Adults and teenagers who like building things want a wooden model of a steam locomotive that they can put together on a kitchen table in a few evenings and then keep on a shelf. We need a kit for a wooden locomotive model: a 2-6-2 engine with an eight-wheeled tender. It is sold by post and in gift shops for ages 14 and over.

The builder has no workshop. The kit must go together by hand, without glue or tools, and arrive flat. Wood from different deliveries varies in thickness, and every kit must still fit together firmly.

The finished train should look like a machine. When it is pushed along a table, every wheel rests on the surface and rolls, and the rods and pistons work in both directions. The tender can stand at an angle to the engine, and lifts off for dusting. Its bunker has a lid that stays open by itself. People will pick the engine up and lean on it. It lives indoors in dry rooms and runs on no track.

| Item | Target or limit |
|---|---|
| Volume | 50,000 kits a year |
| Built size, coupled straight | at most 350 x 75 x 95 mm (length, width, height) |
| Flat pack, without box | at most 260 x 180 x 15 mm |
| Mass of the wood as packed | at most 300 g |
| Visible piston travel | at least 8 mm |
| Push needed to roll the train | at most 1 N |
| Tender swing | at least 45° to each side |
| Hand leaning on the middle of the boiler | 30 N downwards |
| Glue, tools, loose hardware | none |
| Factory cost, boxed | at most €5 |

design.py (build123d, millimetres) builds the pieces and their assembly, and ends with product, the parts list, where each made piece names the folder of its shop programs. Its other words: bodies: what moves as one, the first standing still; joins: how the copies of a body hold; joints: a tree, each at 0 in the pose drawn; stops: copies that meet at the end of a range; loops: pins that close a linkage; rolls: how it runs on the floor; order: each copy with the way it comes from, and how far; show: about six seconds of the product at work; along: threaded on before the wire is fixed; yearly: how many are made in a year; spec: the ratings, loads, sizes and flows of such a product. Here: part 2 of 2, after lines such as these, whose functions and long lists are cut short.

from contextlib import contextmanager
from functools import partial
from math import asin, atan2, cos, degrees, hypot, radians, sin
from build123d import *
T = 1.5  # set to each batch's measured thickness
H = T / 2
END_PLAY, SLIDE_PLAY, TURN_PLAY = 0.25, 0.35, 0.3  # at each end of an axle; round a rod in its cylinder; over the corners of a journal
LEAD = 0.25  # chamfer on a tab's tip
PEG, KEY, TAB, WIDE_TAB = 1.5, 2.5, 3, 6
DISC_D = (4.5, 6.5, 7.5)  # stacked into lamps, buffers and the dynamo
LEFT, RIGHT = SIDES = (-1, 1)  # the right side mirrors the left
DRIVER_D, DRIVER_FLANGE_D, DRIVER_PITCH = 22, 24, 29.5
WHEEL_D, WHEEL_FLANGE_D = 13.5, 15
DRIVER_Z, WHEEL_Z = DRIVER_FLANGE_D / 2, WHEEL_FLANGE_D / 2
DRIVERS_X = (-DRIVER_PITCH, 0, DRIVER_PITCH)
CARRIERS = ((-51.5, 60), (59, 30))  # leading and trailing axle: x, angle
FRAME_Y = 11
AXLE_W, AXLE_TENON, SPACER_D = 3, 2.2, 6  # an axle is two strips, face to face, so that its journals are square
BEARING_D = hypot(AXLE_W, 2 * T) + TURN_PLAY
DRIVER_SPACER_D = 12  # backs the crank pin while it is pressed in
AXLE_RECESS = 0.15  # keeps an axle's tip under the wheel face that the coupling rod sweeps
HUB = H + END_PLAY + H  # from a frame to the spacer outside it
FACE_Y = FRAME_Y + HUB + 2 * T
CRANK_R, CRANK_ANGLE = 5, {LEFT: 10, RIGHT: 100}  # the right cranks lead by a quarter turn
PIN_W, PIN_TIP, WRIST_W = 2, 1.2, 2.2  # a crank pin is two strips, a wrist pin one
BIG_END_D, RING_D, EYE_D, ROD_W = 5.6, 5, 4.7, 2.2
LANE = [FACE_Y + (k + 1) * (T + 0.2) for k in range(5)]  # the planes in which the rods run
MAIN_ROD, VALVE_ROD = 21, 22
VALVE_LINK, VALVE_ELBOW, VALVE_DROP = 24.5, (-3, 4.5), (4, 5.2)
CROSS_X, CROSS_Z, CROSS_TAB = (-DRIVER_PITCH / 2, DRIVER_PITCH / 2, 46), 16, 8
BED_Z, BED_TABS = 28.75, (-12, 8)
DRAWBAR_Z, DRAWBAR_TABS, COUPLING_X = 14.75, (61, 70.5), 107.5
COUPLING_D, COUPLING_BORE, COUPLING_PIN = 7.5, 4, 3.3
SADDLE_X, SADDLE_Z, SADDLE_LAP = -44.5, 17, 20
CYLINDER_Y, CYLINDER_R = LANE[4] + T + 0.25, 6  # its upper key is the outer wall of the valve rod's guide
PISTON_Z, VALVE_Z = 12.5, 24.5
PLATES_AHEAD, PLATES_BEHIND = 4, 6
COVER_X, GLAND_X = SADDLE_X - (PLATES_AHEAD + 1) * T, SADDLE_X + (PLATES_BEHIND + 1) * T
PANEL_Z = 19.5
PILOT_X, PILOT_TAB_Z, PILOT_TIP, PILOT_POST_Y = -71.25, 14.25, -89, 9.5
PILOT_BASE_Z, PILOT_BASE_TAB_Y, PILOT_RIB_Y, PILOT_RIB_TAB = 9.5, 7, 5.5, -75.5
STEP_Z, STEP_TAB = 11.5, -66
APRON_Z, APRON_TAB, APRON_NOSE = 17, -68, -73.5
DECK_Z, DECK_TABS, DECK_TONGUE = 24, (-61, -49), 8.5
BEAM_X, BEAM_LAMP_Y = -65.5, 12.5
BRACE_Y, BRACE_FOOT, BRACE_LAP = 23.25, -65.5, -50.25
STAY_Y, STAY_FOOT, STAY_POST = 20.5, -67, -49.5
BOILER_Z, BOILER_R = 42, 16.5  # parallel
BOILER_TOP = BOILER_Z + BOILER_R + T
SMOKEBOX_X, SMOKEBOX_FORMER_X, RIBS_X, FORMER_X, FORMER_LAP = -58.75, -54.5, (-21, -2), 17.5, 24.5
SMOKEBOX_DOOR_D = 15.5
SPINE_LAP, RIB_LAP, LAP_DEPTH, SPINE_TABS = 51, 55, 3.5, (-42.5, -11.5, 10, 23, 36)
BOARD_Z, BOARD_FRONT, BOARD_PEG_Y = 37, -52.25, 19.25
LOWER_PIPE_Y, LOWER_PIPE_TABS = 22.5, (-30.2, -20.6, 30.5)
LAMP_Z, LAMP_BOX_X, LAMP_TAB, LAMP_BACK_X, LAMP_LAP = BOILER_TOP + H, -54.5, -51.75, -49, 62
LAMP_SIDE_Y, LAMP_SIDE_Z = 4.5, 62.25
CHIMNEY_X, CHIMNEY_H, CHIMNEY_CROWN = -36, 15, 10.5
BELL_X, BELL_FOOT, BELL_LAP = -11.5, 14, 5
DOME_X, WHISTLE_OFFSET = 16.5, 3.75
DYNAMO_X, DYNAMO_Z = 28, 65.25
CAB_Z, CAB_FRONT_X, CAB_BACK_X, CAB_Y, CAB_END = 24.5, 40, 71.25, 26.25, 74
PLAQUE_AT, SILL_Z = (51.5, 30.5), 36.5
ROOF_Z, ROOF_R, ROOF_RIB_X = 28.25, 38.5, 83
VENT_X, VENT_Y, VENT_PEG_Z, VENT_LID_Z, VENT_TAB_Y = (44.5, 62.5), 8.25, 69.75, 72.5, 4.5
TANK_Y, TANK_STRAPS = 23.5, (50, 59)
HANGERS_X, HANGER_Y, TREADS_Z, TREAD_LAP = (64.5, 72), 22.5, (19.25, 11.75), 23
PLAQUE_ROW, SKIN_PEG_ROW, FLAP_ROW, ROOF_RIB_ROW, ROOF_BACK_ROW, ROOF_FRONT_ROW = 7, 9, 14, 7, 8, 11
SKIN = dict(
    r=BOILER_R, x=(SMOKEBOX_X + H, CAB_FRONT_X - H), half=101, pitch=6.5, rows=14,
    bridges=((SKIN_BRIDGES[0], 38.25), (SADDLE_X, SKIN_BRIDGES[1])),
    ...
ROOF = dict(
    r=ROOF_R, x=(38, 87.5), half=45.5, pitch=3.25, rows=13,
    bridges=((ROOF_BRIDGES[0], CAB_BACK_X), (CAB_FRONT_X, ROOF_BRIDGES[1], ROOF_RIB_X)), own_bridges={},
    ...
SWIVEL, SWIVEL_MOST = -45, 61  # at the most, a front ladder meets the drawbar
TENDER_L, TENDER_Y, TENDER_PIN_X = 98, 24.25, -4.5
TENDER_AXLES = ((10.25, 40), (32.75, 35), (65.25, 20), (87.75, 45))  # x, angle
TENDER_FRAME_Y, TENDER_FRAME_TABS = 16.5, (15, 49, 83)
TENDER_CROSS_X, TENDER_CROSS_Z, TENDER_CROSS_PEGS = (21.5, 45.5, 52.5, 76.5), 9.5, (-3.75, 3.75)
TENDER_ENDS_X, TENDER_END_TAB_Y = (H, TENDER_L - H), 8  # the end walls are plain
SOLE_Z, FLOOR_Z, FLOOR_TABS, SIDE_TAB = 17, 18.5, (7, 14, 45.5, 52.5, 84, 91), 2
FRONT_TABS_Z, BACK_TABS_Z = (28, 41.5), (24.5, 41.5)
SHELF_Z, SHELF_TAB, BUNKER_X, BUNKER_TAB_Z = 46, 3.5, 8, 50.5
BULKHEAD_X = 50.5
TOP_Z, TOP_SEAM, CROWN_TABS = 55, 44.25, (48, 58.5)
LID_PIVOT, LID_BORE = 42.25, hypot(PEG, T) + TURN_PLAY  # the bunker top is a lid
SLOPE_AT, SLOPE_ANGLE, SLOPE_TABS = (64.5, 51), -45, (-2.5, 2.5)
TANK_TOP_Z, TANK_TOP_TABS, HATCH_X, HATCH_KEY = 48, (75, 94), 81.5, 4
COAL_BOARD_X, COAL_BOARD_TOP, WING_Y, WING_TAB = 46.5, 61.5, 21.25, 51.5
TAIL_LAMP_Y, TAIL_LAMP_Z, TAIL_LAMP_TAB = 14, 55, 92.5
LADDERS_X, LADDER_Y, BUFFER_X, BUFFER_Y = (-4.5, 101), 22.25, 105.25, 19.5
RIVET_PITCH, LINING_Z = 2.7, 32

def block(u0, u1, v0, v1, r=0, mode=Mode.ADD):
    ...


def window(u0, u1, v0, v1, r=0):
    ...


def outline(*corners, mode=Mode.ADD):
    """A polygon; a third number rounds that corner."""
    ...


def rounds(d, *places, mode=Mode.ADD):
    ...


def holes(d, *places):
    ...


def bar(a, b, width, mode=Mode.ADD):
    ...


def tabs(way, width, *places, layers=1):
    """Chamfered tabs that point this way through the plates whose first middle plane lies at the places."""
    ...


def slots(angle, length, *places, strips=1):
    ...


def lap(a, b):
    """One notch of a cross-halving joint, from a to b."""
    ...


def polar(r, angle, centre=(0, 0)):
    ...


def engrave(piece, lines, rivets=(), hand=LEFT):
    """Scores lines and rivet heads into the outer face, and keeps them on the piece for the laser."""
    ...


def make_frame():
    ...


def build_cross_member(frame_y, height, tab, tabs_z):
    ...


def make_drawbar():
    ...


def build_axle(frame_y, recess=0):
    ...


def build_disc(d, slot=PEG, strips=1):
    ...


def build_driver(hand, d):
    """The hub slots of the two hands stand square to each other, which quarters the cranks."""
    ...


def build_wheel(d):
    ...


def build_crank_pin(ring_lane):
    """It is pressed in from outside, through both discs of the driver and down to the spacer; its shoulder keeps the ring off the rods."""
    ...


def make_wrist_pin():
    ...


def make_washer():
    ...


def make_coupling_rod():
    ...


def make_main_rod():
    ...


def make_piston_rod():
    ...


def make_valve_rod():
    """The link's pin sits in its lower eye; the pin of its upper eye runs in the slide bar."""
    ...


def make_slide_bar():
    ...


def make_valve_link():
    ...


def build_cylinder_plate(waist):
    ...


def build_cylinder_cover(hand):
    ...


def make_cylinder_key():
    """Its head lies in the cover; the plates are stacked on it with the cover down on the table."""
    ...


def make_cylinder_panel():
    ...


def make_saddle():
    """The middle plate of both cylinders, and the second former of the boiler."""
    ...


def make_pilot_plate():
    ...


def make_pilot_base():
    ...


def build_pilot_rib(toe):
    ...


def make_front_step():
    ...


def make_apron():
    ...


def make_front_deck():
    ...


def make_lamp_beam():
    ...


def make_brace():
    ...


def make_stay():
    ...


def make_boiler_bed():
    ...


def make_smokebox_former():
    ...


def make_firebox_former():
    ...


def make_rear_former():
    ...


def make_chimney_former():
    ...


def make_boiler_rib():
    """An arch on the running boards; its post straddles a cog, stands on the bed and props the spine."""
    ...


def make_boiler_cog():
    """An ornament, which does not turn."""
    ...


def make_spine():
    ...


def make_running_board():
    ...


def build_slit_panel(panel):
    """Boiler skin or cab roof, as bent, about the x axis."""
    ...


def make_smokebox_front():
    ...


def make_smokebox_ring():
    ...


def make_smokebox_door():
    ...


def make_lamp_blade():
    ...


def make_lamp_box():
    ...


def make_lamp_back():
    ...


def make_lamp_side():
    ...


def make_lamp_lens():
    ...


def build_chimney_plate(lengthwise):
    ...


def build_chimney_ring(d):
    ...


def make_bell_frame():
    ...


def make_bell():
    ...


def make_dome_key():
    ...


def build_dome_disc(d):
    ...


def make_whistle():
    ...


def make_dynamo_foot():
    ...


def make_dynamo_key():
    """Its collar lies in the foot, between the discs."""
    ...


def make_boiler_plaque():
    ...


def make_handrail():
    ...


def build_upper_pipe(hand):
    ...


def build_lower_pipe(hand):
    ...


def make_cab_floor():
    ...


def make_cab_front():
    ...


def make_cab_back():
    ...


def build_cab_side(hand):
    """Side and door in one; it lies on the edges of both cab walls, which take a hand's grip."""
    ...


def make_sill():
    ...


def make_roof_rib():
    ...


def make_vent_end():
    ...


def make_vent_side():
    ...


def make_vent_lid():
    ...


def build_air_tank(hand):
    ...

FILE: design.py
def make_step_hanger():
    with BuildPart() as piece:
        with BuildSketch():
            block(HANGER_Y - 3, HANGER_Y + 3, 8, CAB_Z - H)
            tabs(90, TAB, (HANGER_Y, CAB_Z))
            for z in TREADS_Z:
                lap((TREAD_LAP, z), (CAB_Y, z))
        extrude(amount=T)
    return piece.part

def make_tread():
    with BuildPart() as piece:
        with BuildSketch():
            outline((62.4, 20.5), (CAB_END, 20.5), (CAB_END, 28, 1), (62.4, 28, 1))
            for x in HANGERS_X:
                lap((x, 20), (x, TREAD_LAP))
        extrude(amount=T)
    return piece.part


# Tender

def make_tender_frame():
    top = SOLE_Z - H
    with BuildPart() as piece:
        with BuildSketch():
            block(T, TENDER_L - T, 3.5, top)
            tabs(180, TAB, (TENDER_ENDS_X[0], TENDER_CROSS_Z))
            tabs(0, TAB, (TENDER_ENDS_X[1], TENDER_CROSS_Z))
            tabs(90, WIDE_TAB, *[(x, SOLE_Z) for x in TENDER_FRAME_TABS], layers=2)
            for x in TENDER_CROSS_X:
                ends = [(x, TENDER_CROSS_Z + z) for z in TENDER_CROSS_PEGS]
                slots(90, SIDE_TAB, *ends)
                bar(*ends, 0.5, Mode.SUBTRACT)
            for x, _ in TENDER_AXLES:
                holes(BEARING_D, (x, WHEEL_Z))
                for s in SIDES:
                    end = min(max(x + s * 8.5, 2.5 * T), TENDER_L - 2.5 * T)  # keeps a post at each end of the frame
                    outline((x + s * 3, top - 1.2), (end, top - 1.2), (end, 11), mode=Mode.SUBTRACT)
                    for z in (WHEEL_Z - 1.1, WHEEL_Z + 1.1):
                        bar((x + s * 4, z), (end - s * 0.5, z), 1.1, Mode.SUBTRACT)  # leaf springs
        extrude(amount=T)
    return piece.part


def make_tender_beam():
    with BuildPart() as piece:
        with BuildSketch():
            outline((-22, 5, 1), (22, 5, 1), (22, SOLE_Z - H), (-22, SOLE_Z - H))
            slots(90, TAB, *[(s * TENDER_FRAME_Y, TENDER_CROSS_Z) for s in SIDES])
        extrude(amount=T)
    return piece.part


def make_tender_sole():
    with BuildPart() as piece:
        with BuildSketch():
            block(0, TENDER_L, -TENDER_Y - H, TENDER_Y + H)
            slots(0, WIDE_TAB, *[(x, s * TENDER_FRAME_Y) for x in TENDER_FRAME_TABS for s in SIDES])
        extrude(amount=T)
    return piece.part


def make_tender_floor():
    edge, side = TENDER_Y - H, TENDER_Y + H
    with BuildPart() as piece:
        with BuildSketch():
            outline((-9.5, 0), (BUFFER_X - H, 0), (BUFFER_X - H, side, 1), (TENDER_L, side), (TENDER_L, edge), (0, edge), (0, side), (-9.5, side, 1))
            tabs(90, SIDE_TAB, *[(x, TENDER_Y) for x in FLOOR_TABS])
            tabs(0, PEG, (BUFFER_X, BUFFER_Y), layers=3)
            slots(0, WIDE_TAB, *[(x, TENDER_FRAME_Y) for x in TENDER_FRAME_TABS])
            slots(90, WIDE_TAB, *[(x, TENDER_END_TAB_Y) for x in (*TENDER_ENDS_X, BULKHEAD_X)])
            slots(0, TAB, *[(x, LADDER_Y) for x in LADDERS_X])
            mirror(about=Plane.XZ)
            slots(0, COUPLING_PIN, (TENDER_PIN_X, 0))
        extrude(amount=T)
    return piece.part


def make_coupling_pin():
    """Its point finds the drawbar's eye."""
    head, w, eye = FLOOR_Z + H, COUPLING_PIN / 2, DRAWBAR_Z - H
    with BuildPart() as piece:
        with BuildSketch():
            block(-3, 3, head, head + T, 0.5)
            outline((-w, head), (-w, eye), (-0.4, eye - 3), (0.4, eye - 3), (w, eye), (w, head))
        extrude(amount=T)
    return piece.part


def build_tender_wall(under, tabs_z):
    """A cross wall, between the floor and the level plate that it is tabbed into."""
    with BuildPart() as piece:
        with BuildSketch():
            block(0, TENDER_Y - H, FLOOR_Z + H, under - H)
            for z in tabs_z:
                tabs(0, TAB, (TENDER_Y, z))
            tabs(90, WIDE_TAB, (TENDER_END_TAB_Y, under))
            tabs(270, WIDE_TAB, (TENDER_END_TAB_Y, FLOOR_Z))
            mirror(about=Plane.YZ)
        extrude(amount=T)
    return piece.part


def make_bunker_front():
    """The lid rests on its ends, over a notch for a fingernail."""
    top = TOP_Z - H
    with BuildPart() as piece:
        with BuildSketch():
            outline((0, SHELF_Z + H), (TENDER_Y - H, SHELF_Z + H), (TENDER_Y - H, top), (15, top), (12, top - 2, 2), (0, top - 2))
            tabs(0, SIDE_TAB, (TENDER_Y, BUNKER_TAB_Z))
            tabs(270, WIDE_TAB, (TENDER_END_TAB_Y, SHELF_Z))
            mirror(about=Plane.YZ)
        extrude(amount=T)
    return piece.part


def tender_plate_half(x0, x1, tabs_x, walls_x=()):
    block(x0, x1, 0, TENDER_Y - H)
    tabs(90, SIDE_TAB, *[(x, TENDER_Y) for x in tabs_x])
    for x in walls_x:
        slots(90, WIDE_TAB, (x, TENDER_END_TAB_Y))


def make_shelf():
    with BuildPart() as piece:
        with BuildSketch():
            tender_plate_half(-1.5, 10.5, [SHELF_TAB], (TENDER_ENDS_X[0], BUNKER_X))
            mirror(about=Plane.XZ)
        extrude(amount=T)
        with BuildLine() as planks:
            for x in (2.8, 4.4, 6):
                Line((x, -21), (x, 21))
        engrave(piece, planks)
    return piece.part


def make_bunker_top():
    with BuildPart() as piece:
        with BuildSketch():
            block(6, TOP_SEAM - 0.5, 0, TENDER_Y - H - END_PLAY)
            tabs(90, PEG, (LID_PIVOT, TENDER_Y))
            window(19, 28, -14, 14, 2)
            for x in (13.5, 33.5):
                bar((x, 0), (x, 12), 2, Mode.SUBTRACT)
            mirror(about=Plane.XZ)
        extrude(amount=T)
        with BuildLine() as border:
            FilletPolyline((8.5, -20), (39, -20), (39, 20), (8.5, 20), radius=2, close=True)
        engrave(piece, border)
    return piece.part


def make_crown():
    with BuildPart() as piece:
        with BuildSketch():
            tender_plate_half(TOP_SEAM, 60.2, CROWN_TABS, [COAL_BOARD_X, BULKHEAD_X])
            slots(0, TAB, (WING_TAB, WING_Y))
            mirror(about=Plane.XZ)
        extrude(amount=T)
    return piece.part


def make_slope():
    with BuildPart() as piece:
        with BuildSketch():
            tender_plate_half(-5.2, 4.2, SLOPE_TABS)
            mirror(about=Plane.XZ)
        extrude(amount=T)
    return piece.part


def make_tank_top():
    with BuildPart() as piece:
        with BuildSketch():
            tender_plate_half(68.2, TENDER_L + 1.2, TANK_TOP_TABS, [TENDER_ENDS_X[1]])
            slots(0, TAB, (TAIL_LAMP_TAB, TAIL_LAMP_Y))
            mirror(about=Plane.XZ)
            slots(90, KEY, (HATCH_X, 0))
        extrude(amount=T)
    return piece.part


def build_tender_side(hand):
    bottom, mid = FLOOR_Z - H, TENDER_L / 2
    with BuildPart() as piece:
        with BuildSketch():
            outline((0, bottom), (TENDER_L, bottom), (TENDER_L, 50), (68.3, 50, 3), (61.3, 57.2, 3), (7.8, 57.2, 1), (5.8, 50, 6), (0, 50))
            block(-4, 3, 23.3, 50, 2)  # front grab rail
            window(-2.5, 0, 24.8, 48.4, 0.5)
            for z in (30, 34.5):
                bar((-3, z - 0.8), (0.5, z + 3.5), 1)
            bar((100.7, 25), (100.7, 49), 1.5)  # rear grab rail
            rounds(2.4, (100.7, 25), (100.7, 49))
            for z in (29.5, 45):
                bar((TENDER_L, z), (101.6, z), 2)
            slots(0, SIDE_TAB, *[(x, FLOOR_Z) for x in FLOOR_TABS], (SHELF_TAB, SHELF_Z), *[(x, TOP_Z) for x in CROWN_TABS],
                  *[(x, TANK_TOP_Z) for x in TANK_TOP_TABS])
            holes(LID_BORE, (LID_PIVOT, TOP_Z))
            slots(90, SIDE_TAB, (BUNKER_X, BUNKER_TAB_Z))
            slots(90, TAB, *[(TENDER_ENDS_X[0], z) for z in FRONT_TABS_Z], *[(TENDER_ENDS_X[1], z) for z in BACK_TABS_Z])
            slots(SLOPE_ANGLE, SIDE_TAB, *[polar(r, SLOPE_ANGLE, SLOPE_AT) for r in SLOPE_TABS])
        extrude(amount=T)
        with BuildLine() as seams:
            for s in SIDES:
                at = lambda u, v: (mid + s * u, LINING_Z + s * v)
                Polyline(at(5.3, 3.4), at(37.3, 3.4), at(37.3, -3.4), at(5.3, -3.4))
                ThreePointArc(at(-5.3, 3.4), at(0, 6.3), at(5.3, 3.4))
                Polyline(at(8, 2), at(35.7, 2), at(35.7, -2), at(8, -2))
                ThreePointArc(at(-3.8, 2.6), at(0, 4.6), at(3.8, 2.6))
            Line((5.5, SHELF_Z), (TENDER_L - 0.5, SHELF_Z))
        rivets = [(mid + i * RIVET_PITCH, LINING_Z + (j - 3.5) * RIVET_PITCH) for i in range(-16, 17) for j in range(8) if abs(i) == 16 or j in (0, 7)]
        engrave(piece, seams, rivets, hand)
    return piece.part


def make_coal_board():
    with BuildPart() as piece:
        with BuildSketch():
            outline((0, TOP_Z + H), (WING_Y + H, TOP_Z + H), (WING_Y + H, COAL_BOARD_TOP, 0.5), (0, COAL_BOARD_TOP))
            tabs(270, WIDE_TAB, (TENDER_END_TAB_Y, TOP_Z))
            mirror(about=Plane.YZ)
        extrude(amount=T)
    return piece.part


def make_coal_wing():
    with BuildPart() as piece:
        with BuildSketch():
            outline((COAL_BOARD_X + H, TOP_Z + H), (59, TOP_Z + H), (53, COAL_BOARD_TOP, 2), (COAL_BOARD_X + H, COAL_BOARD_TOP))
            tabs(270, TAB, (WING_TAB, TOP_Z))
        extrude(amount=T)
    return piece.part


def make_hatch():
    with BuildPart() as piece:
        with BuildSketch():
            SlotOverall(14, 7.5, rotation=90)
            slots(90, HATCH_KEY, (0, 0))
        extrude(amount=T)
    return piece.part


def make_hatch_key():
    """Its shoulders stand on the tank top."""
    with BuildPart() as piece:
        with BuildSketch():
            block(-HATCH_KEY / 2, HATCH_KEY / 2, H, H + 2.5 * T, LEAD)
            tabs(270, KEY, (0, 0))
        extrude(amount=T)
    return piece.part


def make_lamp_bracket():
    deck_top = TANK_TOP_Z + H
    with BuildPart() as piece:
        with BuildSketch():
            outline((88, deck_top), (TENDER_L, deck_top), (TENDER_L, 56.5), (94.5, 56.5, 1), (94, 54.5), (88, 54.5, 1.5))
            tabs(270, TAB, (TAIL_LAMP_TAB, TANK_TOP_Z))
            tabs(0, PEG, (TENDER_L + H, TAIL_LAMP_Z), layers=4)
            for x in (90, 92.5, 95):
                bar((x, 50.6), (x + 0.6, 52.6), 1.1, Mode.SUBTRACT)
        extrude(amount=T)
    return piece.part


def make_ladder():
    with BuildPart() as piece:
        with BuildSketch():
            block(-3, 3, 5, FLOOR_Z - H)
            tabs(90, TAB, (0, FLOOR_Z))
            with Locations((0, 9.7)), GridLocations(0, 4.6, 1, 3):
                RectangleRounded(3.4, 3.4, 0.4, mode=Mode.SUBTRACT)
        extrude(amount=T)
    return piece.part


# Pieces that share a shape

make_cross_member = partial(build_cross_member, FRAME_Y, 12, CROSS_TAB, [0])
make_tender_cross_member = partial(build_cross_member, TENDER_FRAME_Y, 11, SIDE_TAB, TENDER_CROSS_PEGS)
make_engine_axle = partial(build_axle, FRAME_Y, AXLE_RECESS)
make_tender_axle = partial(build_axle, TENDER_FRAME_Y)
make_wheel = partial(build_wheel, WHEEL_D)
make_wheel_flange = partial(build_wheel, WHEEL_FLANGE_D)
make_left_driver = partial(build_driver, LEFT, DRIVER_D)
make_right_driver = partial(build_driver, RIGHT, DRIVER_D)
make_left_driver_flange = partial(build_driver, LEFT, DRIVER_FLANGE_D)
make_right_driver_flange = partial(build_driver, RIGHT, DRIVER_FLANGE_D)
make_crank_pin = partial(build_crank_pin, 1)
make_main_crank_pin = partial(build_crank_pin, 4)
make_spacer = partial(build_disc, SPACER_D, AXLE_TENON, strips=2)
make_driver_spacer = partial(build_disc, DRIVER_SPACER_D, AXLE_TENON, strips=2)

make_pin_ring = partial(build_disc, RING_D, PIN_TIP, strips=2)
make_small_disc = partial(build_disc, DISC_D[0], PEG)
make_middle_disc = partial(build_disc, DISC_D[1], PEG)
make_large_disc = partial(build_disc, DISC_D[2], PEG)
make_door_backing = partial(build_disc, SMOKEBOX_DOOR_D, KEY)
make_dome_base = partial(build_disc, 10, WIDE_TAB)
make_dome_disc = partial(build_dome_disc, 13.5)
make_dome_cap = partial(build_dome_disc, 12)

make_cylinder_plate = partial(build_cylinder_plate, CYLINDER_R)
make_gland_plate = partial(build_cylinder_plate, 4)
make_cylinder_cover = partial(build_cylinder_cover, LEFT)
make_right_cylinder_cover = partial(build_cylinder_cover, RIGHT)
make_pilot_rib = partial(build_pilot_rib, -80)
make_middle_pilot_rib = partial(build_pilot_rib, -83.5)
make_boiler_skin = partial(build_slit_panel, SKIN)
make_cab_roof = partial(build_slit_panel, ROOF)
make_chimney_plate = partial(build_chimney_plate, lengthwise=True)
make_chimney_cross = partial(build_chimney_plate, lengthwise=False)
make_chimney_collar = partial(build_chimney_ring, 13)
make_chimney_cap = partial(build_chimney_ring, 14.5)
make_upper_pipe = partial(build_upper_pipe, LEFT)
make_right_upper_pipe = partial(build_upper_pipe, RIGHT)
make_air_tank = partial(build_air_tank, LEFT)
make_right_air_tank = partial(build_air_tank, RIGHT)
make_left_lower_pipe = partial(build_lower_pipe, LEFT)
make_right_lower_pipe = partial(build_lower_pipe, RIGHT)
make_left_cab_side = partial(build_cab_side, LEFT)
make_right_cab_side = partial(build_cab_side, RIGHT)
make_tender_front = partial(build_tender_wall, SHELF_Z, FRONT_TABS_Z)
make_tender_back = partial(build_tender_wall, TANK_TOP_Z, BACK_TABS_Z)
make_bulkhead = partial(build_tender_wall, TOP_Z, [])
make_left_tender_side = partial(build_tender_side, LEFT)
make_right_tender_side = partial(build_tender_side, RIGHT)


# Places

def side(y, x=0, z=0, angle=0):
    """An upright plate along the track."""
    return Plane.XZ.offset(-y - H).location * Pos(x, z) * Rot(0, 0, angle)


def flank(s, y, x, z, angle=0):
    """The same, with its top face outward on side s."""
    return side(s * y, x, z, angle) * (Pos(0, 0, T) * Rot(180, 0, 0) if s == RIGHT else Pos())


def cross(x, y=0, z=0, s=LEFT):
    """An upright plate across the track; its sketch's first axis points to side s."""
    return Plane((x - s * H, y, z), (0, s, 0), (s, 0, 0)).location


def deck(z, x=0, s=RIGHT):
    """A level plate; its sketch's second axis points to side s."""
    return Plane((x, 0, z - s * H), (1, 0, 0), (0, 0, s)).location


def shaft(x, z, angle, s=RIGHT, y=0):
    """A flat axle or pin that points to side s."""
    return Pos(x, s * y, z) * Rot(0, -angle, 0) * deck(0, 0, s)


def doubled(places):
    """Two strips, face to face, at each place."""
    return [place * Pos(0, 0, s * H) for place in places for s in SIDES]


def pair(y, x=0, z=0):
    return [side(s * y, x, z) for s in SIDES]


def stack(x, count, way=1):
    return [x + way * k * T for k in range(count)]


def copies(piece, places, on=Pos()):
    return [on * place * piece for place in places]


def crank(s, x=0):
    return polar(CRANK_R, CRANK_ANGLE[s], (x, DRIVER_Z))


def rod_end(s, length, z):
    """Where a rod from the middle crank pin meets its slide at height z: x, z and the rod's angle."""
    angle = degrees(asin((crank(s)[1] - z) / length))
    return *polar(-length, angle, crank(s)), angle


CROSSHEAD = {s: rod_end(s, MAIN_ROD, PISTON_Z) for s in SIDES}
VALVE_PIN = {s: rod_end(s, VALVE_LINK, VALVE_Z - VALVE_DROP[1]) for s in SIDES}
GUIDE_PIN = {s: (VALVE_PIN[s][0] + VALVE_DROP[0], VALVE_Z) for s in SIDES}
ENGINE_AXLES = [(x, DRIVER_Z, CRANK_ANGLE[LEFT]) for x in DRIVERS_X] + [(x, WHEEL_Z, a) for x, a in CARRIERS]
TENDER = Pos(COUPLING_X, 0, 0) * Rot(0, 0, SWIVEL) * Pos(-TENDER_PIN_X, 0, 0)
BOILER = Pos(0, 0, BOILER_Z)


def on_small_axles(layer):
    """Spacers (layer 0), flanges (1) or wheel faces (2) on both ends of the engine's carrying axles, then on the tender's."""
    return [flank(s, FRAME_Y + HUB + layer * T, *axle) for axle in ENGINE_AXLES[3:] for s in SIDES] + [
        TENDER * flank(s, TENDER_FRAME_Y + HUB + layer * T, x, WHEEL_Z, a) for x, a in TENDER_AXLES for s in SIDES]


if __name__ == "__main__":
    drivers = lambda s, y: [flank(s, y, x, DRIVER_Z, CRANK_ANGLE[s]) for x in DRIVERS_X]
    crank_pins = lambda places: doubled([shaft(*crank(s, x), CRANK_ANGLE[s] + 90, s) for x in places for s in SIDES])
    wrists = [(s, lane, *place) for s in SIDES for lane, place in ((4, CROSSHEAD[s]), (2, (*VALVE_PIN[s][:2], 0)), (2, (*GUIDE_PIN[s], 0)))]
    radial = [BOILER * Rot(-s * PLAQUE_ROW * SKIN["pitch"], 0, 0) for s in SIDES]
    beam_lamps = lambda k: [cross(BEAM_X - k * T, s * BEAM_LAMP_Y, DECK_Z) for s in SIDES]
    tail_lamps = lambda k: [TENDER * cross(TENDER_L + H + k * T, s * TAIL_LAMP_Y, TAIL_LAMP_Z) * Rot(0, 0, 90) for s in SIDES]
    buffers = lambda k: [TENDER * cross(BUFFER_X + k * T, s * BUFFER_Y, FLOOR_Z) for s in SIDES]
    headlamp = lambda k: cross(SMOKEBOX_X - k * T, 0, LAMP_Z) * Rot(0, 0, 90)
    dome = [deck(z, DOME_X) for z in stack(BOILER_TOP + H, 5)]
    assembly = Compound(children=[
        *copies(make_frame(), pair(FRAME_Y)),  # Frame
        *copies(make_cross_member(), [cross(x, 0, CROSS_Z) for x in CROSS_X]),  # Cross member
        deck(DRAWBAR_Z) * make_drawbar(),  # Drawbar-1
        *copies(make_engine_axle(), doubled([shaft(*axle) for axle in ENGINE_AXLES])),  # Engine axle
        *copies(make_driver_spacer(), [flank(s, FRAME_Y + HUB, *axle) for axle in ENGINE_AXLES[:3] for s in SIDES]),  # Driver spacer
        *copies(make_spacer(), on_small_axles(0)),  # Spacer
        *copies(make_wheel_flange(), on_small_axles(1)),  # Wheel flange
        *copies(make_wheel(), on_small_axles(2)),  # Wheel
        *copies(make_left_driver_flange(), drivers(LEFT, FACE_Y - T)),  # Left driver flange
        *copies(make_right_driver_flange(), drivers(RIGHT, FACE_Y - T)),  # Right driver flange
        *copies(make_left_driver(), drivers(LEFT, FACE_Y)),  # Left driver
        *copies(make_right_driver(), drivers(RIGHT, FACE_Y)),  # Right driver
        *copies(make_crank_pin(), crank_pins(DRIVERS_X[::2])),  # Crank pin
        *copies(make_main_crank_pin(), crank_pins([0])),  # Main crank pin
        *copies(make_coupling_rod(), [flank(s, LANE[0], *crank(s)) for s in SIDES]),  # Coupling rod
        *copies(make_washer(), [flank(s, LANE[1], *crank(s)) for s in SIDES]),  # Washer
        *copies(make_main_rod(), [flank(s, LANE[2], *crank(s), CROSSHEAD[s][2]) for s in SIDES]),  # Main rod
        *copies(make_piston_rod(), [flank(s, LANE[3], *CROSSHEAD[s][:2]) for s in SIDES]),  # Piston rod
        *copies(make_valve_link(), [side(s * LANE[3], *crank(s), VALVE_PIN[s][2]) for s in SIDES]),  # Valve link
        *copies(make_slide_bar(), pair(LANE[3], 0, VALVE_Z)),  # Slide bar
        *copies(make_valve_rod(), [side(s * LANE[4], *VALVE_PIN[s][:2]) for s in SIDES]),  # Valve rod
        *copies(make_wrist_pin(), [shaft(*place, s, LANE[3]) for s, _, *place in wrists]),  # Wrist pin
        *copies(make_pin_ring(), [flank(s, LANE[k], *crank(s, x), CRANK_ANGLE[s] + 90) for x, k in zip(DRIVERS_X, (1, 4, 1)) for s in SIDES]),  # Pin ring
        cross(SADDLE_X) * make_saddle(),  # Saddle-1
        *copies(make_cylinder_key(), [p for z in (PISTON_Z, VALVE_Z) for p in pair(CYLINDER_Y, 0, z)]),  # Cylinder key
        *copies(make_cylinder_plate(), [cross(x, s=s) for x in stack(COVER_X + T, PLATES_AHEAD) + stack(SADDLE_X + T, PLATES_BEHIND) for s in SIDES]),  # Cylinder plate
        *copies(make_gland_plate(), [cross(GLAND_X, s=s) for s in SIDES]),  # Gland plate
        cross(COVER_X, s=LEFT) * make_cylinder_cover(),  # Cylinder cover-1
        cross(COVER_X, s=RIGHT) * make_right_cylinder_cover(),  # Right cylinder cover-1
        *copies(make_cylinder_panel(), [flank(s, CYLINDER_Y + CYLINDER_R + H, SADDLE_X, PANEL_Z) for s in SIDES]),  # Cylinder panel
        cross(PILOT_X) * make_pilot_plate(),  # Pilot plate-1
        deck(PILOT_BASE_Z) * make_pilot_base(),  # Pilot base-1
        side(0) * make_middle_pilot_rib(),  # Middle pilot rib-1
        *copies(make_pilot_rib(), pair(PILOT_RIB_Y)),  # Pilot rib
        deck(STEP_Z) * make_front_step(),  # Front step-1
        deck(APRON_Z) * make_apron(),  # Apron-1
        deck(DECK_Z) * make_front_deck(),  # Front deck-1
        cross(BEAM_X) * make_lamp_beam(),  # Lamp beam-1
        *copies(make_brace(), pair(BRACE_Y)),  # Brace
        *copies(make_stay(), pair(STAY_Y)),  # Stay
        deck(BED_Z) * make_boiler_bed(),  # Boiler bed-1
        cross(SMOKEBOX_FORMER_X) * make_smokebox_former(),  # Smokebox former-1
        cross(FORMER_X) * make_firebox_former(),  # Firebox former-1
        cross(DYNAMO_X) * make_rear_former(),  # Rear former-1
        cross(CHIMNEY_X) * make_chimney_former(),  # Chimney former-1
        *copies(make_boiler_cog(), [side(0, x) for x in RIBS_X]),  # Boiler cog
        *copies(make_boiler_rib(), [cross(x) for x in RIBS_X]),  # Boiler rib
        side(0) * make_spine(),  # Spine-1
        *copies(make_running_board(), [deck(BOARD_Z, s=s) for s in SIDES]),  # Running board
        BOILER * make_boiler_skin(),  # Boiler skin-1
        cross(SMOKEBOX_X, 0, BOILER_Z) * make_smokebox_front(),  # Smokebox front-1
        cross(SMOKEBOX_X - T, 0, BOILER_Z) * make_smokebox_ring(),  # Smokebox ring-1
        cross(SMOKEBOX_X - 2 * T, 0, BOILER_Z) * Rot(0, 0, 90) * make_door_backing(),  # Door backing-1
        cross(SMOKEBOX_X - 3 * T, 0, BOILER_Z) * make_smokebox_door(),  # Smokebox door-1
        side(0) * make_lamp_blade(),  # Lamp blade-1
        cross(LAMP_BOX_X) * make_lamp_box(),  # Lamp box-1
        cross(LAMP_BACK_X) * make_lamp_back(),  # Lamp back-1
        *copies(make_lamp_side(), pair(LAMP_SIDE_Y, LAMP_BOX_X, LAMP_SIDE_Z)),  # Lamp side
        headlamp(3) * make_lamp_lens(),  # Lamp lens-1
        *copies(make_large_disc(), [headlamp(2), *buffers(2)]),  # Large disc
        *copies(make_middle_disc(), [headlamp(1), *beam_lamps(1), *beam_lamps(2), *tail_lamps(3)]),  # Middle disc
        *copies(make_small_disc(), [*beam_lamps(3), *pair(T, DYNAMO_X, DYNAMO_Z), *pair(2 * T, DYNAMO_X, DYNAMO_Z), *buffers(0), *buffers(1),
                                 *tail_lamps(0), *tail_lamps(1), *tail_lamps(2), *[flank(s, LANE[k], *place) for s, k, *place in wrists]]),  # Small disc
        side(0, CHIMNEY_X, BOILER_TOP) * make_chimney_plate(),  # Chimney plate-1
        cross(CHIMNEY_X, 0, BOILER_TOP) * make_chimney_cross(),  # Chimney cross-1
        deck(BOILER_TOP + CHIMNEY_H + H, CHIMNEY_X) * make_chimney_collar(),  # Chimney collar-1
        deck(BOILER_TOP + CHIMNEY_H + H + T, CHIMNEY_X) * make_chimney_cap(),  # Chimney cap-1
        side(0, BELL_X, BOILER_TOP) * make_bell_frame(),  # Bell frame-1
        cross(BELL_X, 0, BOILER_TOP) * make_bell(),  # Bell-1
        side(0, DOME_X) * make_dome_key(),  # Dome key-1
        *copies(make_dome_base(), dome[:2]),  # Dome base
        *copies(make_dome_disc(), dome[2:4]),  # Dome disc
        dome[4] * make_dome_cap(),  # Dome cap-1
        side(0, DOME_X + WHISTLE_OFFSET, BOILER_TOP + 5 * T) * make_whistle(),  # Whistle-1
        side(0, DYNAMO_X) * make_dynamo_foot(),  # Dynamo foot-1
        deck(DYNAMO_Z, DYNAMO_X) * make_dynamo_key(),  # Dynamo key-1
        *copies(make_boiler_plaque(), [r * Pos((SMOKEBOX_FORMER_X + SADDLE_X) / 2, 0, BOILER_R + T) for r in radial]),  # Boiler plaque
        *copies(make_handrail(), [r * side(0) for r in radial]),  # Handrail
        side(-BOARD_PEG_Y) * make_upper_pipe(),  # Upper pipe-1
        side(BOARD_PEG_Y) * make_right_upper_pipe(),  # Right upper pipe-1
        side(-LOWER_PIPE_Y) * make_left_lower_pipe(),  # Left lower pipe-1
        side(LOWER_PIPE_Y) * make_right_lower_pipe(),  # Right lower pipe-1
        deck(CAB_Z) * make_cab_floor(),  # Cab floor-1
        cross(CAB_FRONT_X) * make_cab_front(),  # Cab front-1
        cross(CAB_BACK_X) * make_cab_back(),  # Cab back-1
        side(-CAB_Y) * make_left_cab_side(),  # Left cab side-1
        side(CAB_Y) * make_right_cab_side(),  # Right cab side-1
        *copies(make_sill(), [deck(SILL_Z, s=s) for s in SIDES]),  # Sill
        Pos(0, 0, ROOF_Z) * make_cab_roof(),  # Cab roof-1
        cross(ROOF_RIB_X) * make_roof_rib(),  # Roof rib-1
        *copies(make_vent_end(), [cross(x) for x in VENT_X]),  # Vent end
        *copies(make_vent_side(), pair(VENT_Y, sum(VENT_X) / 2, VENT_PEG_Z)),  # Vent side
        deck(VENT_LID_Z) * make_vent_lid(),  # Vent lid-1
        side(-TANK_Y) * make_air_tank(),  # Air tank-1
        side(TANK_Y) * make_right_air_tank(),  # Right air tank-1
        *copies(make_step_hanger(), [cross(x, s=s) for x in HANGERS_X for s in SIDES]),  # Step hanger
        *copies(make_tread(), [deck(z, s=s) for z in TREADS_Z for s in SIDES]),  # Tread
        *copies(make_tender_frame(), pair(TENDER_FRAME_Y), TENDER),  # Tender frame
        *copies(make_tender_cross_member(), [cross(x, 0, TENDER_CROSS_Z) for x in TENDER_CROSS_X], TENDER),  # Tender cross member
        *copies(make_tender_beam(), [cross(x) for x in TENDER_ENDS_X], TENDER),  # Tender beam
        *copies(make_tender_axle(), doubled([shaft(x, WHEEL_Z, a) for x, a in TENDER_AXLES]), TENDER),  # Tender axle
        TENDER * deck(SOLE_Z) * make_tender_sole(),  # Tender sole-1
        TENDER * deck(FLOOR_Z) * make_tender_floor(),  # Tender floor-1
        TENDER * side(0, TENDER_PIN_X) * make_coupling_pin(),  # Coupling pin-1
        TENDER * cross(TENDER_ENDS_X[0]) * make_tender_front(),  # Tender front-1
        TENDER * cross(TENDER_ENDS_X[1]) * make_tender_back(),  # Tender back-1
        TENDER * cross(BULKHEAD_X) * make_bulkhead(),  # Bulkhead-1
        TENDER * cross(BUNKER_X) * make_bunker_front(),  # Bunker front-1
        TENDER * deck(SHELF_Z) * make_shelf(),  # Shelf-1
        TENDER * deck(TOP_Z) * make_bunker_top(),  # Bunker top-1
        TENDER * deck(TOP_Z) * make_crown(),  # Crown-1
        TENDER * shaft(*SLOPE_AT, SLOPE_ANGLE) * make_slope(),  # Slope-1
        TENDER * deck(TANK_TOP_Z) * make_tank_top(),  # Tank top-1
        TENDER * side(-TENDER_Y) * make_left_tender_side(),  # Left tender side-1
        TENDER * side(TENDER_Y) * make_right_tender_side(),  # Right tender side-1
        TENDER * cross(COAL_BOARD_X) * make_coal_board(),  # Coal board-1
        *copies(make_coal_wing(), pair(WING_Y), TENDER),  # Coal wing
        *copies(make_hatch(), [deck(z, HATCH_X) for z in stack(TANK_TOP_Z + T, 2)], TENDER),  # Hatch

        TENDER * cross(HATCH_X, 0, TANK_TOP_Z) * make_hatch_key(),  # Hatch key-1
        *copies(make_lamp_bracket(), pair(TAIL_LAMP_Y), TENDER),  # Lamp bracket
        *copies(make_ladder(), [p for x in LADDERS_X for p in pair(LADDER_Y, x)], TENDER),  # Ladder
    ])

# Assembly: each copy comes from one way, and is pressed onto the copies that follow its name

UP, DOWN, AHEAD, BEHIND = [0, 0, 1], [0, 0, -1], [-1, 0, 0], [1, 0, 0]
HANDS = [(1, LEFT, "Left"), (2, RIGHT, "Right")]
FRAMES, TENDER_FRAMES = ["Frame-1", "Frame-2"], ["Tender frame-1", "Tender frame-2"]
joins, open_groups, pieces = [], [[]], {}


def put(way, copy, *onto):
    step = {"put": [copy]}
    if open_groups[-1]:
        step |= {"path": way} if isinstance(way[0], list) else {"from": way, "travel": 90}
    open_groups[-1].append(step)
    joins.extend([copy, other, "press"] for other in onto)
    name = copy.rpartition("-")[0]
    if name:
        pieces[name] = {"folder": name.lower().replace(" ", "_"), "material": "plywood", "finish": "plywood"}


@contextmanager
def group(name, way):
    """What is put inside is built aside, and then comes from that way."""
    open_groups.append([])
    yield
    steps = open_groups.pop()
    open_groups[-1].append({"group": name, "steps": steps})
    put(way, "@" + name)


def rigid(*seeds):
    """These copies and all that is pressed together with them."""
    found = list(seeds)
    for copy in found:
        found += dict.fromkeys(c for a, b, _ in joins if copy in (a, b) for c in (a, b) if c not in found)
    return found


def strips(name, k):
    """The two strips of the k-th axle or crank pin."""
    return f"{name}-{2 * k - 1}", f"{name}-{2 * k}"


def handed(name, s):
    return f"{name}-1" if s == LEFT else f"Right {name.lower()}-1"


def tender_way(x, y):
    return [*polar(1, SWIVEL + degrees(atan2(y, x))), 0]


put(UP, "Frame-1")
for part in ("Cross member-1", "Cross member-2", "Cross member-3", "Drawbar-1"):
    put([0, RIGHT, 0], part, "Frame-1")
put([0, RIGHT, 0], "Frame-2", "Cross member-1", "Cross member-2", "Cross member-3", "Drawbar-1")
for k in range(5):
    axle = strips("Engine axle", k + 1)
    for strip in axle:
        put([0, LEFT, 0], strip)
    for i, s, hand in HANDS:
        for part in ([f"Driver spacer-{2 * k + i}", f"{hand} driver flange-{k + 1}", f"{hand} driver-{k + 1}"] if k < 3 else
                     [f"{name}-{2 * k - 6 + i}" for name in ("Spacer", "Wheel flange", "Wheel")]):
            put([0, s, 0], part, *axle)
for i, s, hand in HANDS:
    for k in (0, 2):
        for strip in strips("Crank pin", k + i):
            put([0, s, 0], strip, f"{hand} driver flange-{k + 1}", f"{hand} driver-{k + 1}")
    put([0, s, 0], f"Coupling rod-{i}")
    for k in (0, 2):
        put([0, s, 0], f"Pin ring-{2 * k + i}", *strips("Crank pin", k + i))

with group("cylinders", UP):
    put(UP, "Saddle-1", *FRAMES)
    for i, s, hand in HANDS:
        keys, plates = (f"Cylinder key-{i}", f"Cylinder key-{i + 2}"), [f"Cylinder plate-{2 * k + i}" for k in range(PLATES_AHEAD + PLATES_BEHIND)]
        with group(f"{hand} cylinder front", AHEAD):
            put(UP, handed("Cylinder cover", s))
            for key in keys:
                put(BEHIND, key, handed("Cylinder cover", s), "Saddle-1")
            for plate in plates[:PLATES_AHEAD]:
                put(BEHIND, plate, *keys)
        for plate in (*plates[PLATES_AHEAD:], f"Gland plate-{i}"):
            put(BEHIND, plate, *keys)
        put([0, s, 0], f"Cylinder panel-{i}", "Saddle-1")
# The rods are pinned together flat on the table and slid into the cylinder; the main crank pin then goes in through all their eyes
for i, s, hand in HANDS:
    out, back, wrist = [0, s, 0], [0, -s, 0], 3 * i - 2
    with group(f"{hand} piston gear", [[26, 0, 0], [0, 30 * s, 0]]):
        put(UP, f"Main rod-{i}")
        put(out, f"Wrist pin-{wrist}", f"Main rod-{i}")
        put(out, f"Piston rod-{i}")
        put(out, f"Small disc-{wrist + 16}", f"Wrist pin-{wrist}")
    with group(f"{hand} valve gear", [[16, 0, 0], [0, 30 * s, 0]]):
        put(UP, f"Valve rod-{i}")
        rear_plates = f"Gland plate-{i}", *(f"Cylinder plate-{2 * (PLATES_AHEAD + PLATES_BEHIND - k) + i}" for k in (1, 2, 3))
        for k, part, *onto in ((wrist + 1, f"Valve link-{i}"), (wrist + 2, f"Slide bar-{i}", *rear_plates)):
            put(back, f"Wrist pin-{k}", f"Valve rod-{i}")
            put(back, part, *onto)
            put(back, f"Small disc-{k + 16}", f"Wrist pin-{k}")
    put([[0, 0, -14], [0, 30 * s, 0]], f"Washer-{i}")
    with group(f"{hand} main pin", out):
        put(UP, f"Pin ring-{i + 2}")
        for strip in strips("Main crank pin", i):
            put(back, strip, f"Pin ring-{i + 2}", f"{hand} driver-2", f"{hand} driver flange-2")

for part in ("Apron-1", "Front deck-1", "Boiler bed-1", "Cab floor-1", "Firebox former-1"):
    put(UP, part, *FRAMES)
put(UP, "Smokebox former-1", "Front deck-1")
for part in ("Lamp beam-1", "Middle disc-2", "Middle disc-3", "Middle disc-4", "Middle disc-5", "Small disc-1", "Small disc-2"):
    put(AHEAD, part, "Front deck-1")
put(AHEAD, "Pilot plate-1", *FRAMES)
with group("cowcatcher", AHEAD):
    put(UP, "Pilot base-1", "Pilot plate-1")
    for part in ("Middle pilot rib-1", "Pilot rib-1", "Pilot rib-2"):
        put(UP, part, "Pilot base-1")
for i, s, hand in HANDS:
    board = f"Running board-{i}"
    with group(f"{hand} board", [[0, 0, 2], [0, 40 * s, 0]]):
        put(UP, board, "Saddle-1", "Firebox former-1")
        put(DOWN, f"{hand} lower pipe-1", board)
        put(AHEAD, f"Brace-{i}", board)
put(UP, "Chimney former-1", "Boiler bed-1")
for i in (1, 2):
    put(UP, f"Boiler cog-{i}", "Boiler bed-1")
    put(UP, f"Boiler rib-{i}", "Running board-1", "Running board-2", f"Boiler cog-{i}")
    put(UP, f"Stay-{i}", f"Running board-{i}")
put(DOWN, "Front step-1", *FRAMES, "Brace-1", "Brace-2", "Stay-1", "Stay-2")

with group("spine", UP):
    put(UP, "Spine-1", "Smokebox former-1", "Saddle-1", "Chimney former-1", "Boiler rib-1", "Boiler rib-2", "Firebox former-1")
    put(DOWN, "Rear former-1", "Spine-1")
put(UP, "Boiler skin-1", "Spine-1", "Smokebox former-1", "Saddle-1", "Firebox former-1", "Rear former-1")
for i, s, _ in HANDS:
    put([[0, 0, 2], [0, 40 * s, 0]], handed("Upper pipe", s), f"Running board-{i}")
    out = [0, *polar(1, 90 - s * PLAQUE_ROW * SKIN["pitch"])]
    put(out, f"Boiler plaque-{i}", "Smokebox former-1", "Saddle-1")
    put(out, f"Handrail-{i}", "Boiler skin-1")
with group("headlamp", UP):
    put(UP, "Lamp blade-1", "Boiler skin-1")
    put(DOWN, "Lamp box-1", "Lamp blade-1")
    put(DOWN, "Lamp back-1", "Lamp blade-1")
    for i, s, _ in HANDS:
        put([0, s, 0], f"Lamp side-{i}", "Lamp box-1")
put(AHEAD, "Smokebox front-1", "Spine-1", "Lamp blade-1")
for part in ("Smokebox ring-1", "Door backing-1", "Smokebox door-1"):
    put(AHEAD, part, "Spine-1")
for part in ("Middle disc-1", "Large disc-1", "Lamp lens-1"):
    put(AHEAD, part, "Lamp blade-1")
with group("bell", UP):
    put(UP, "Bell frame-1", "Boiler skin-1")
    put(DOWN, "Bell-1", "Bell frame-1")
# Under the skin, the spine grips the edges of each root and a former its faces; only the closed slots are listed
put(UP, "Chimney plate-1", "Boiler skin-1")
put(UP, "Chimney cross-1", "Chimney plate-1")
for part in ("Chimney collar-1", "Chimney cap-1"):
    put(UP, part, "Chimney plate-1", "Chimney cross-1")
put(UP, "Dome key-1", "Boiler skin-1")
for part in ("Dome base-1", "Dome base-2", "Dome disc-1", "Dome disc-2", "Dome cap-1"):
    put(UP, part, "Dome key-1")
put(UP, "Whistle-1", "Dome cap-1", "Dome disc-2", "Dome disc-1")
put(UP, "Dynamo foot-1", "Boiler skin-1")
put([0, LEFT, 0], "Dynamo key-1", "Dynamo foot-1")
for k in range(4):
    put([0, SIDES[k % 2], 0], f"Small disc-{k + 3}", "Dynamo key-1")

put(UP, "Cab back-1", "Cab floor-1")
for i, s, hand in HANDS:
    cab_side = f"{hand} cab side-1"
    with group(f"{hand} cab wall", UP):
        put(UP, cab_side, "Cab floor-1")
        put([0, s, 0], f"Sill-{i}", cab_side)
    hangers = f"Step hanger-{i}", f"Step hanger-{i + 2}"
    for part in (handed("Air tank", s), *hangers):
        put(DOWN, part, "Cab floor-1")
    for k in (i, i + 2):
        put([0, s, 0], f"Tread-{k}", *hangers)
put(UP, "Cab front-1", "Cab floor-1")
put(UP, "Cab roof-1", "Cab front-1", "Cab back-1")
put([[0, 0, -5], [40, 0, 0]], "Roof rib-1", "Cab roof-1")
for i in (1, 2):
    put(UP, f"Vent end-{i}", "Cab roof-1")
for i, s, _ in HANDS:
    put([0, s, 0], f"Vent side-{i}", "Vent end-1", "Vent end-2")
put(UP, "Vent lid-1", "Vent end-1", "Vent end-2")

with group("tender", UP):
    members = [f"Tender cross member-{k + 1}" for k in range(4)]
    put(UP, "Tender frame-1")
    for part in members:
        put(tender_way(0, RIGHT), part, "Tender frame-1")
    put(tender_way(0, RIGHT), "Tender frame-2", *members)
    for i, s, _ in HANDS:
        put(tender_way(s, 0), f"Tender beam-{i}", *TENDER_FRAMES)
    for k in range(4):
        axle = strips("Tender axle", k + 1)
        for strip in axle:
            put(tender_way(0, LEFT), strip)
        for i, s, _ in HANDS:
            for name in ("Spacer", "Wheel flange", "Wheel"):
                put(tender_way(0, s), f"{name}-{2 * k + 4 + i}", *axle)
    for part in ("Tender sole-1", "Tender floor-1"):
        put(UP, part, *TENDER_FRAMES)
    for part in ("Coupling pin-1", "Tender front-1", "Bulkhead-1", "Tender back-1"):
        put(UP, part, "Tender floor-1")
    put(UP, "Shelf-1", "Tender front-1")
    put(UP, "Bunker front-1", "Shelf-1")
    put(UP, "Crown-1", "Bulkhead-1")
    put(UP, "Tank top-1", "Tender back-1")
    # The notches in the sides' edges also grip the floor and both end walls; only the closed slots are listed
    decks = "Shelf-1", "Bunker front-1", "Crown-1", "Tank top-1"
    put(tender_way(0, LEFT), "Left tender side-1", *decks)
    put(tender_way(0, RIGHT), "Slope-1", "Left tender side-1")
    put(tender_way(0, RIGHT), "Bunker top-1")
    put(tender_way(0, RIGHT), "Right tender side-1", *decks, "Slope-1")
    for part in ("Coal board-1", "Coal wing-1", "Coal wing-2"):
        put(UP, part, "Crown-1")
    put(UP, "Hatch key-1", "Tank top-1")
    for i, s, _ in HANDS:
        put(UP, f"Hatch-{i}", "Hatch key-1")
        put(UP, f"Lamp bracket-{i}", "Tank top-1")
        for part in (f"Small disc-{i + 10}", f"Small disc-{i + 12}", f"Small disc-{i + 14}", f"Middle disc-{i + 5}"):
            put(tender_way(1, 0), part, f"Lamp bracket-{i}")
        for part in (f"Small disc-{i + 6}", f"Small disc-{i + 8}", f"Large disc-{i + 1}"):
            put(tender_way(1, 0), part, "Tender floor-1")
        for k in (i, i + 2):
            put(DOWN, f"Ladder-{k}", "Tender floor-1")
for name in ("Boiler skin", "Cab roof"):
    pieces[name]["flexible"] = True


# What moves

ACROSS = [0, 1, 0]
bodies, joints, loops = {"engine": [], "tender": rigid("Tender floor-1")}, [], []


def moves(name, members, on, at, kind="hinge", axis=ACROSS, **more):
    bodies[name] = rigid(*members)
    joints.append({"name": name, "type": kind, "on": on, "moves": name, "at": at, "axis": axis, **more})


def pin_at(s, lane, place):
    return [place[0], s * LANE[lane], place[1]]


AXLE_NAMES = ["front drivers", "main drivers", "rear drivers", "leading wheels", "trailing wheels"]
for k, (x, z, _) in enumerate(ENGINE_AXLES):
    moves(AXLE_NAMES[k], strips("Engine axle", k + 1), "engine", [x, 0, z])
bodies["main drivers"] += ["Washer-1", "Washer-2"]  # they turn freely on the main crank pins
for i, s, hand in HANDS:
    for rod, lane in (("coupling rod", 0), ("main rod", 2), ("valve link", 3)):
        moves(f"{hand} {rod}", [f"{rod.capitalize()}-{i}"], "main drivers", pin_at(s, lane, crank(s)))
    for k in (0, 2):
        loops.append({"between": [f"{hand} coupling rod", AXLE_NAMES[k]], "at": pin_at(s, 0, crank(s, DRIVERS_X[k])), "axis": ACROSS})
    for rod, lane, link, place in (("piston rod", 3, "main rod", CROSSHEAD[s]), ("valve rod", 4, "valve link", VALVE_PIN[s])):
        moves(f"{hand} {rod}", [f"{rod.capitalize()}-{i}"], "engine", pin_at(s, lane, place), "slide", BEHIND)
        loops.append({"between": [f"{hand} {link}", f"{hand} {rod}"], "at": pin_at(s, 3, place), "axis": ACROSS})
SWIVEL_RANGE = [s * SWIVEL_MOST - SWIVEL for s in SIDES]
joints.append({"name": "swivel", "type": "hinge", "on": "engine", "moves": "tender", "at": [COUPLING_X, 0, DRAWBAR_Z], "axis": UP,
               "range": SWIVEL_RANGE, "lifts_off": True})  # the tender's pin lifts out of the drawbar's eye
for k, (x, _) in enumerate(TENDER_AXLES):
    moves(f"tender wheels {k + 1}", strips("Tender axle", k + 1), "tender", list((TENDER * Pos(x, 0, WHEEL_Z)).position), axis=tender_way(0, 1))
LID_REST = COAL_BOARD_X - H - LID_PIVOT, COAL_BOARD_TOP - TOP_Z  # open, it leans past upright on the coal board's edge
LID_OPEN = round(90 + degrees(atan2(*LID_REST) - asin(H / hypot(*LID_REST))), 1)
moves("lid", ["Bunker top-1"], "tender", list((TENDER * Pos(LID_PIVOT, 0, TOP_Z)).position), axis=tender_way(0, 1), range=[0, LID_OPEN], holds_by="hand")

TENDER_SETS = [name for name in bodies if name.startswith("tender wheels")]
ENGINE_TYRES = [f"Left driver flange-{k + 1}" for k in range(3)] + ["Wheel flange-1", "Wheel flange-3"]


def run(mm, seconds):
    return {"move": {"roll": mm, **dict.fromkeys(TENDER_SETS, -degrees(mm / WHEEL_Z))}, "seconds": seconds}


product = {
    "name": "Plywood steam locomotive with tender", "yearly": 50000,
    "pieces": pieces, "bodies": bodies, "joins": joins, "joints": joints, "loops": loops, "order": open_groups[0],
    "stops": [{"joint": "swivel", "at": at, "between": [f"Ladder-{i}", "Drawbar-1"]} for i, at in enumerate(SWIVEL_RANGE, 1)] + [
        {"joint": "lid", "at": at, "between": ["Bunker top-1", stop]} for at, stop in ((0, "Bunker front-1"), (LID_OPEN, "Coal board-1"))],
    "rolls": {"along": AHEAD, "wheels": [list(wheel) for wheel in zip(AXLE_NAMES, ENGINE_TYRES)]},
    "show": [{"move": {"swivel": -SWIVEL}, "seconds": 1}, run(120, 2), run(0, 2),
             {"move": {"swivel": 0, "lid": LID_OPEN}, "seconds": 1}, {"move": {"lid": 0}, "seconds": 0.6}],
    "spec": {"size": [None, None, 82],
             "loads": [{"on": "Spine-1", "newtons": 30, "way": DOWN, "at": [SPINE_TABS[2], 0, BOILER_TOP]}],  # a hand leans on the boiler
             # The travel is the stroke, out and back once in each turn
             "work": [{"drive": "main drivers", "by": "finger", "out": "Left piston rod", "travel": 2 * CRANK_R}]},
}
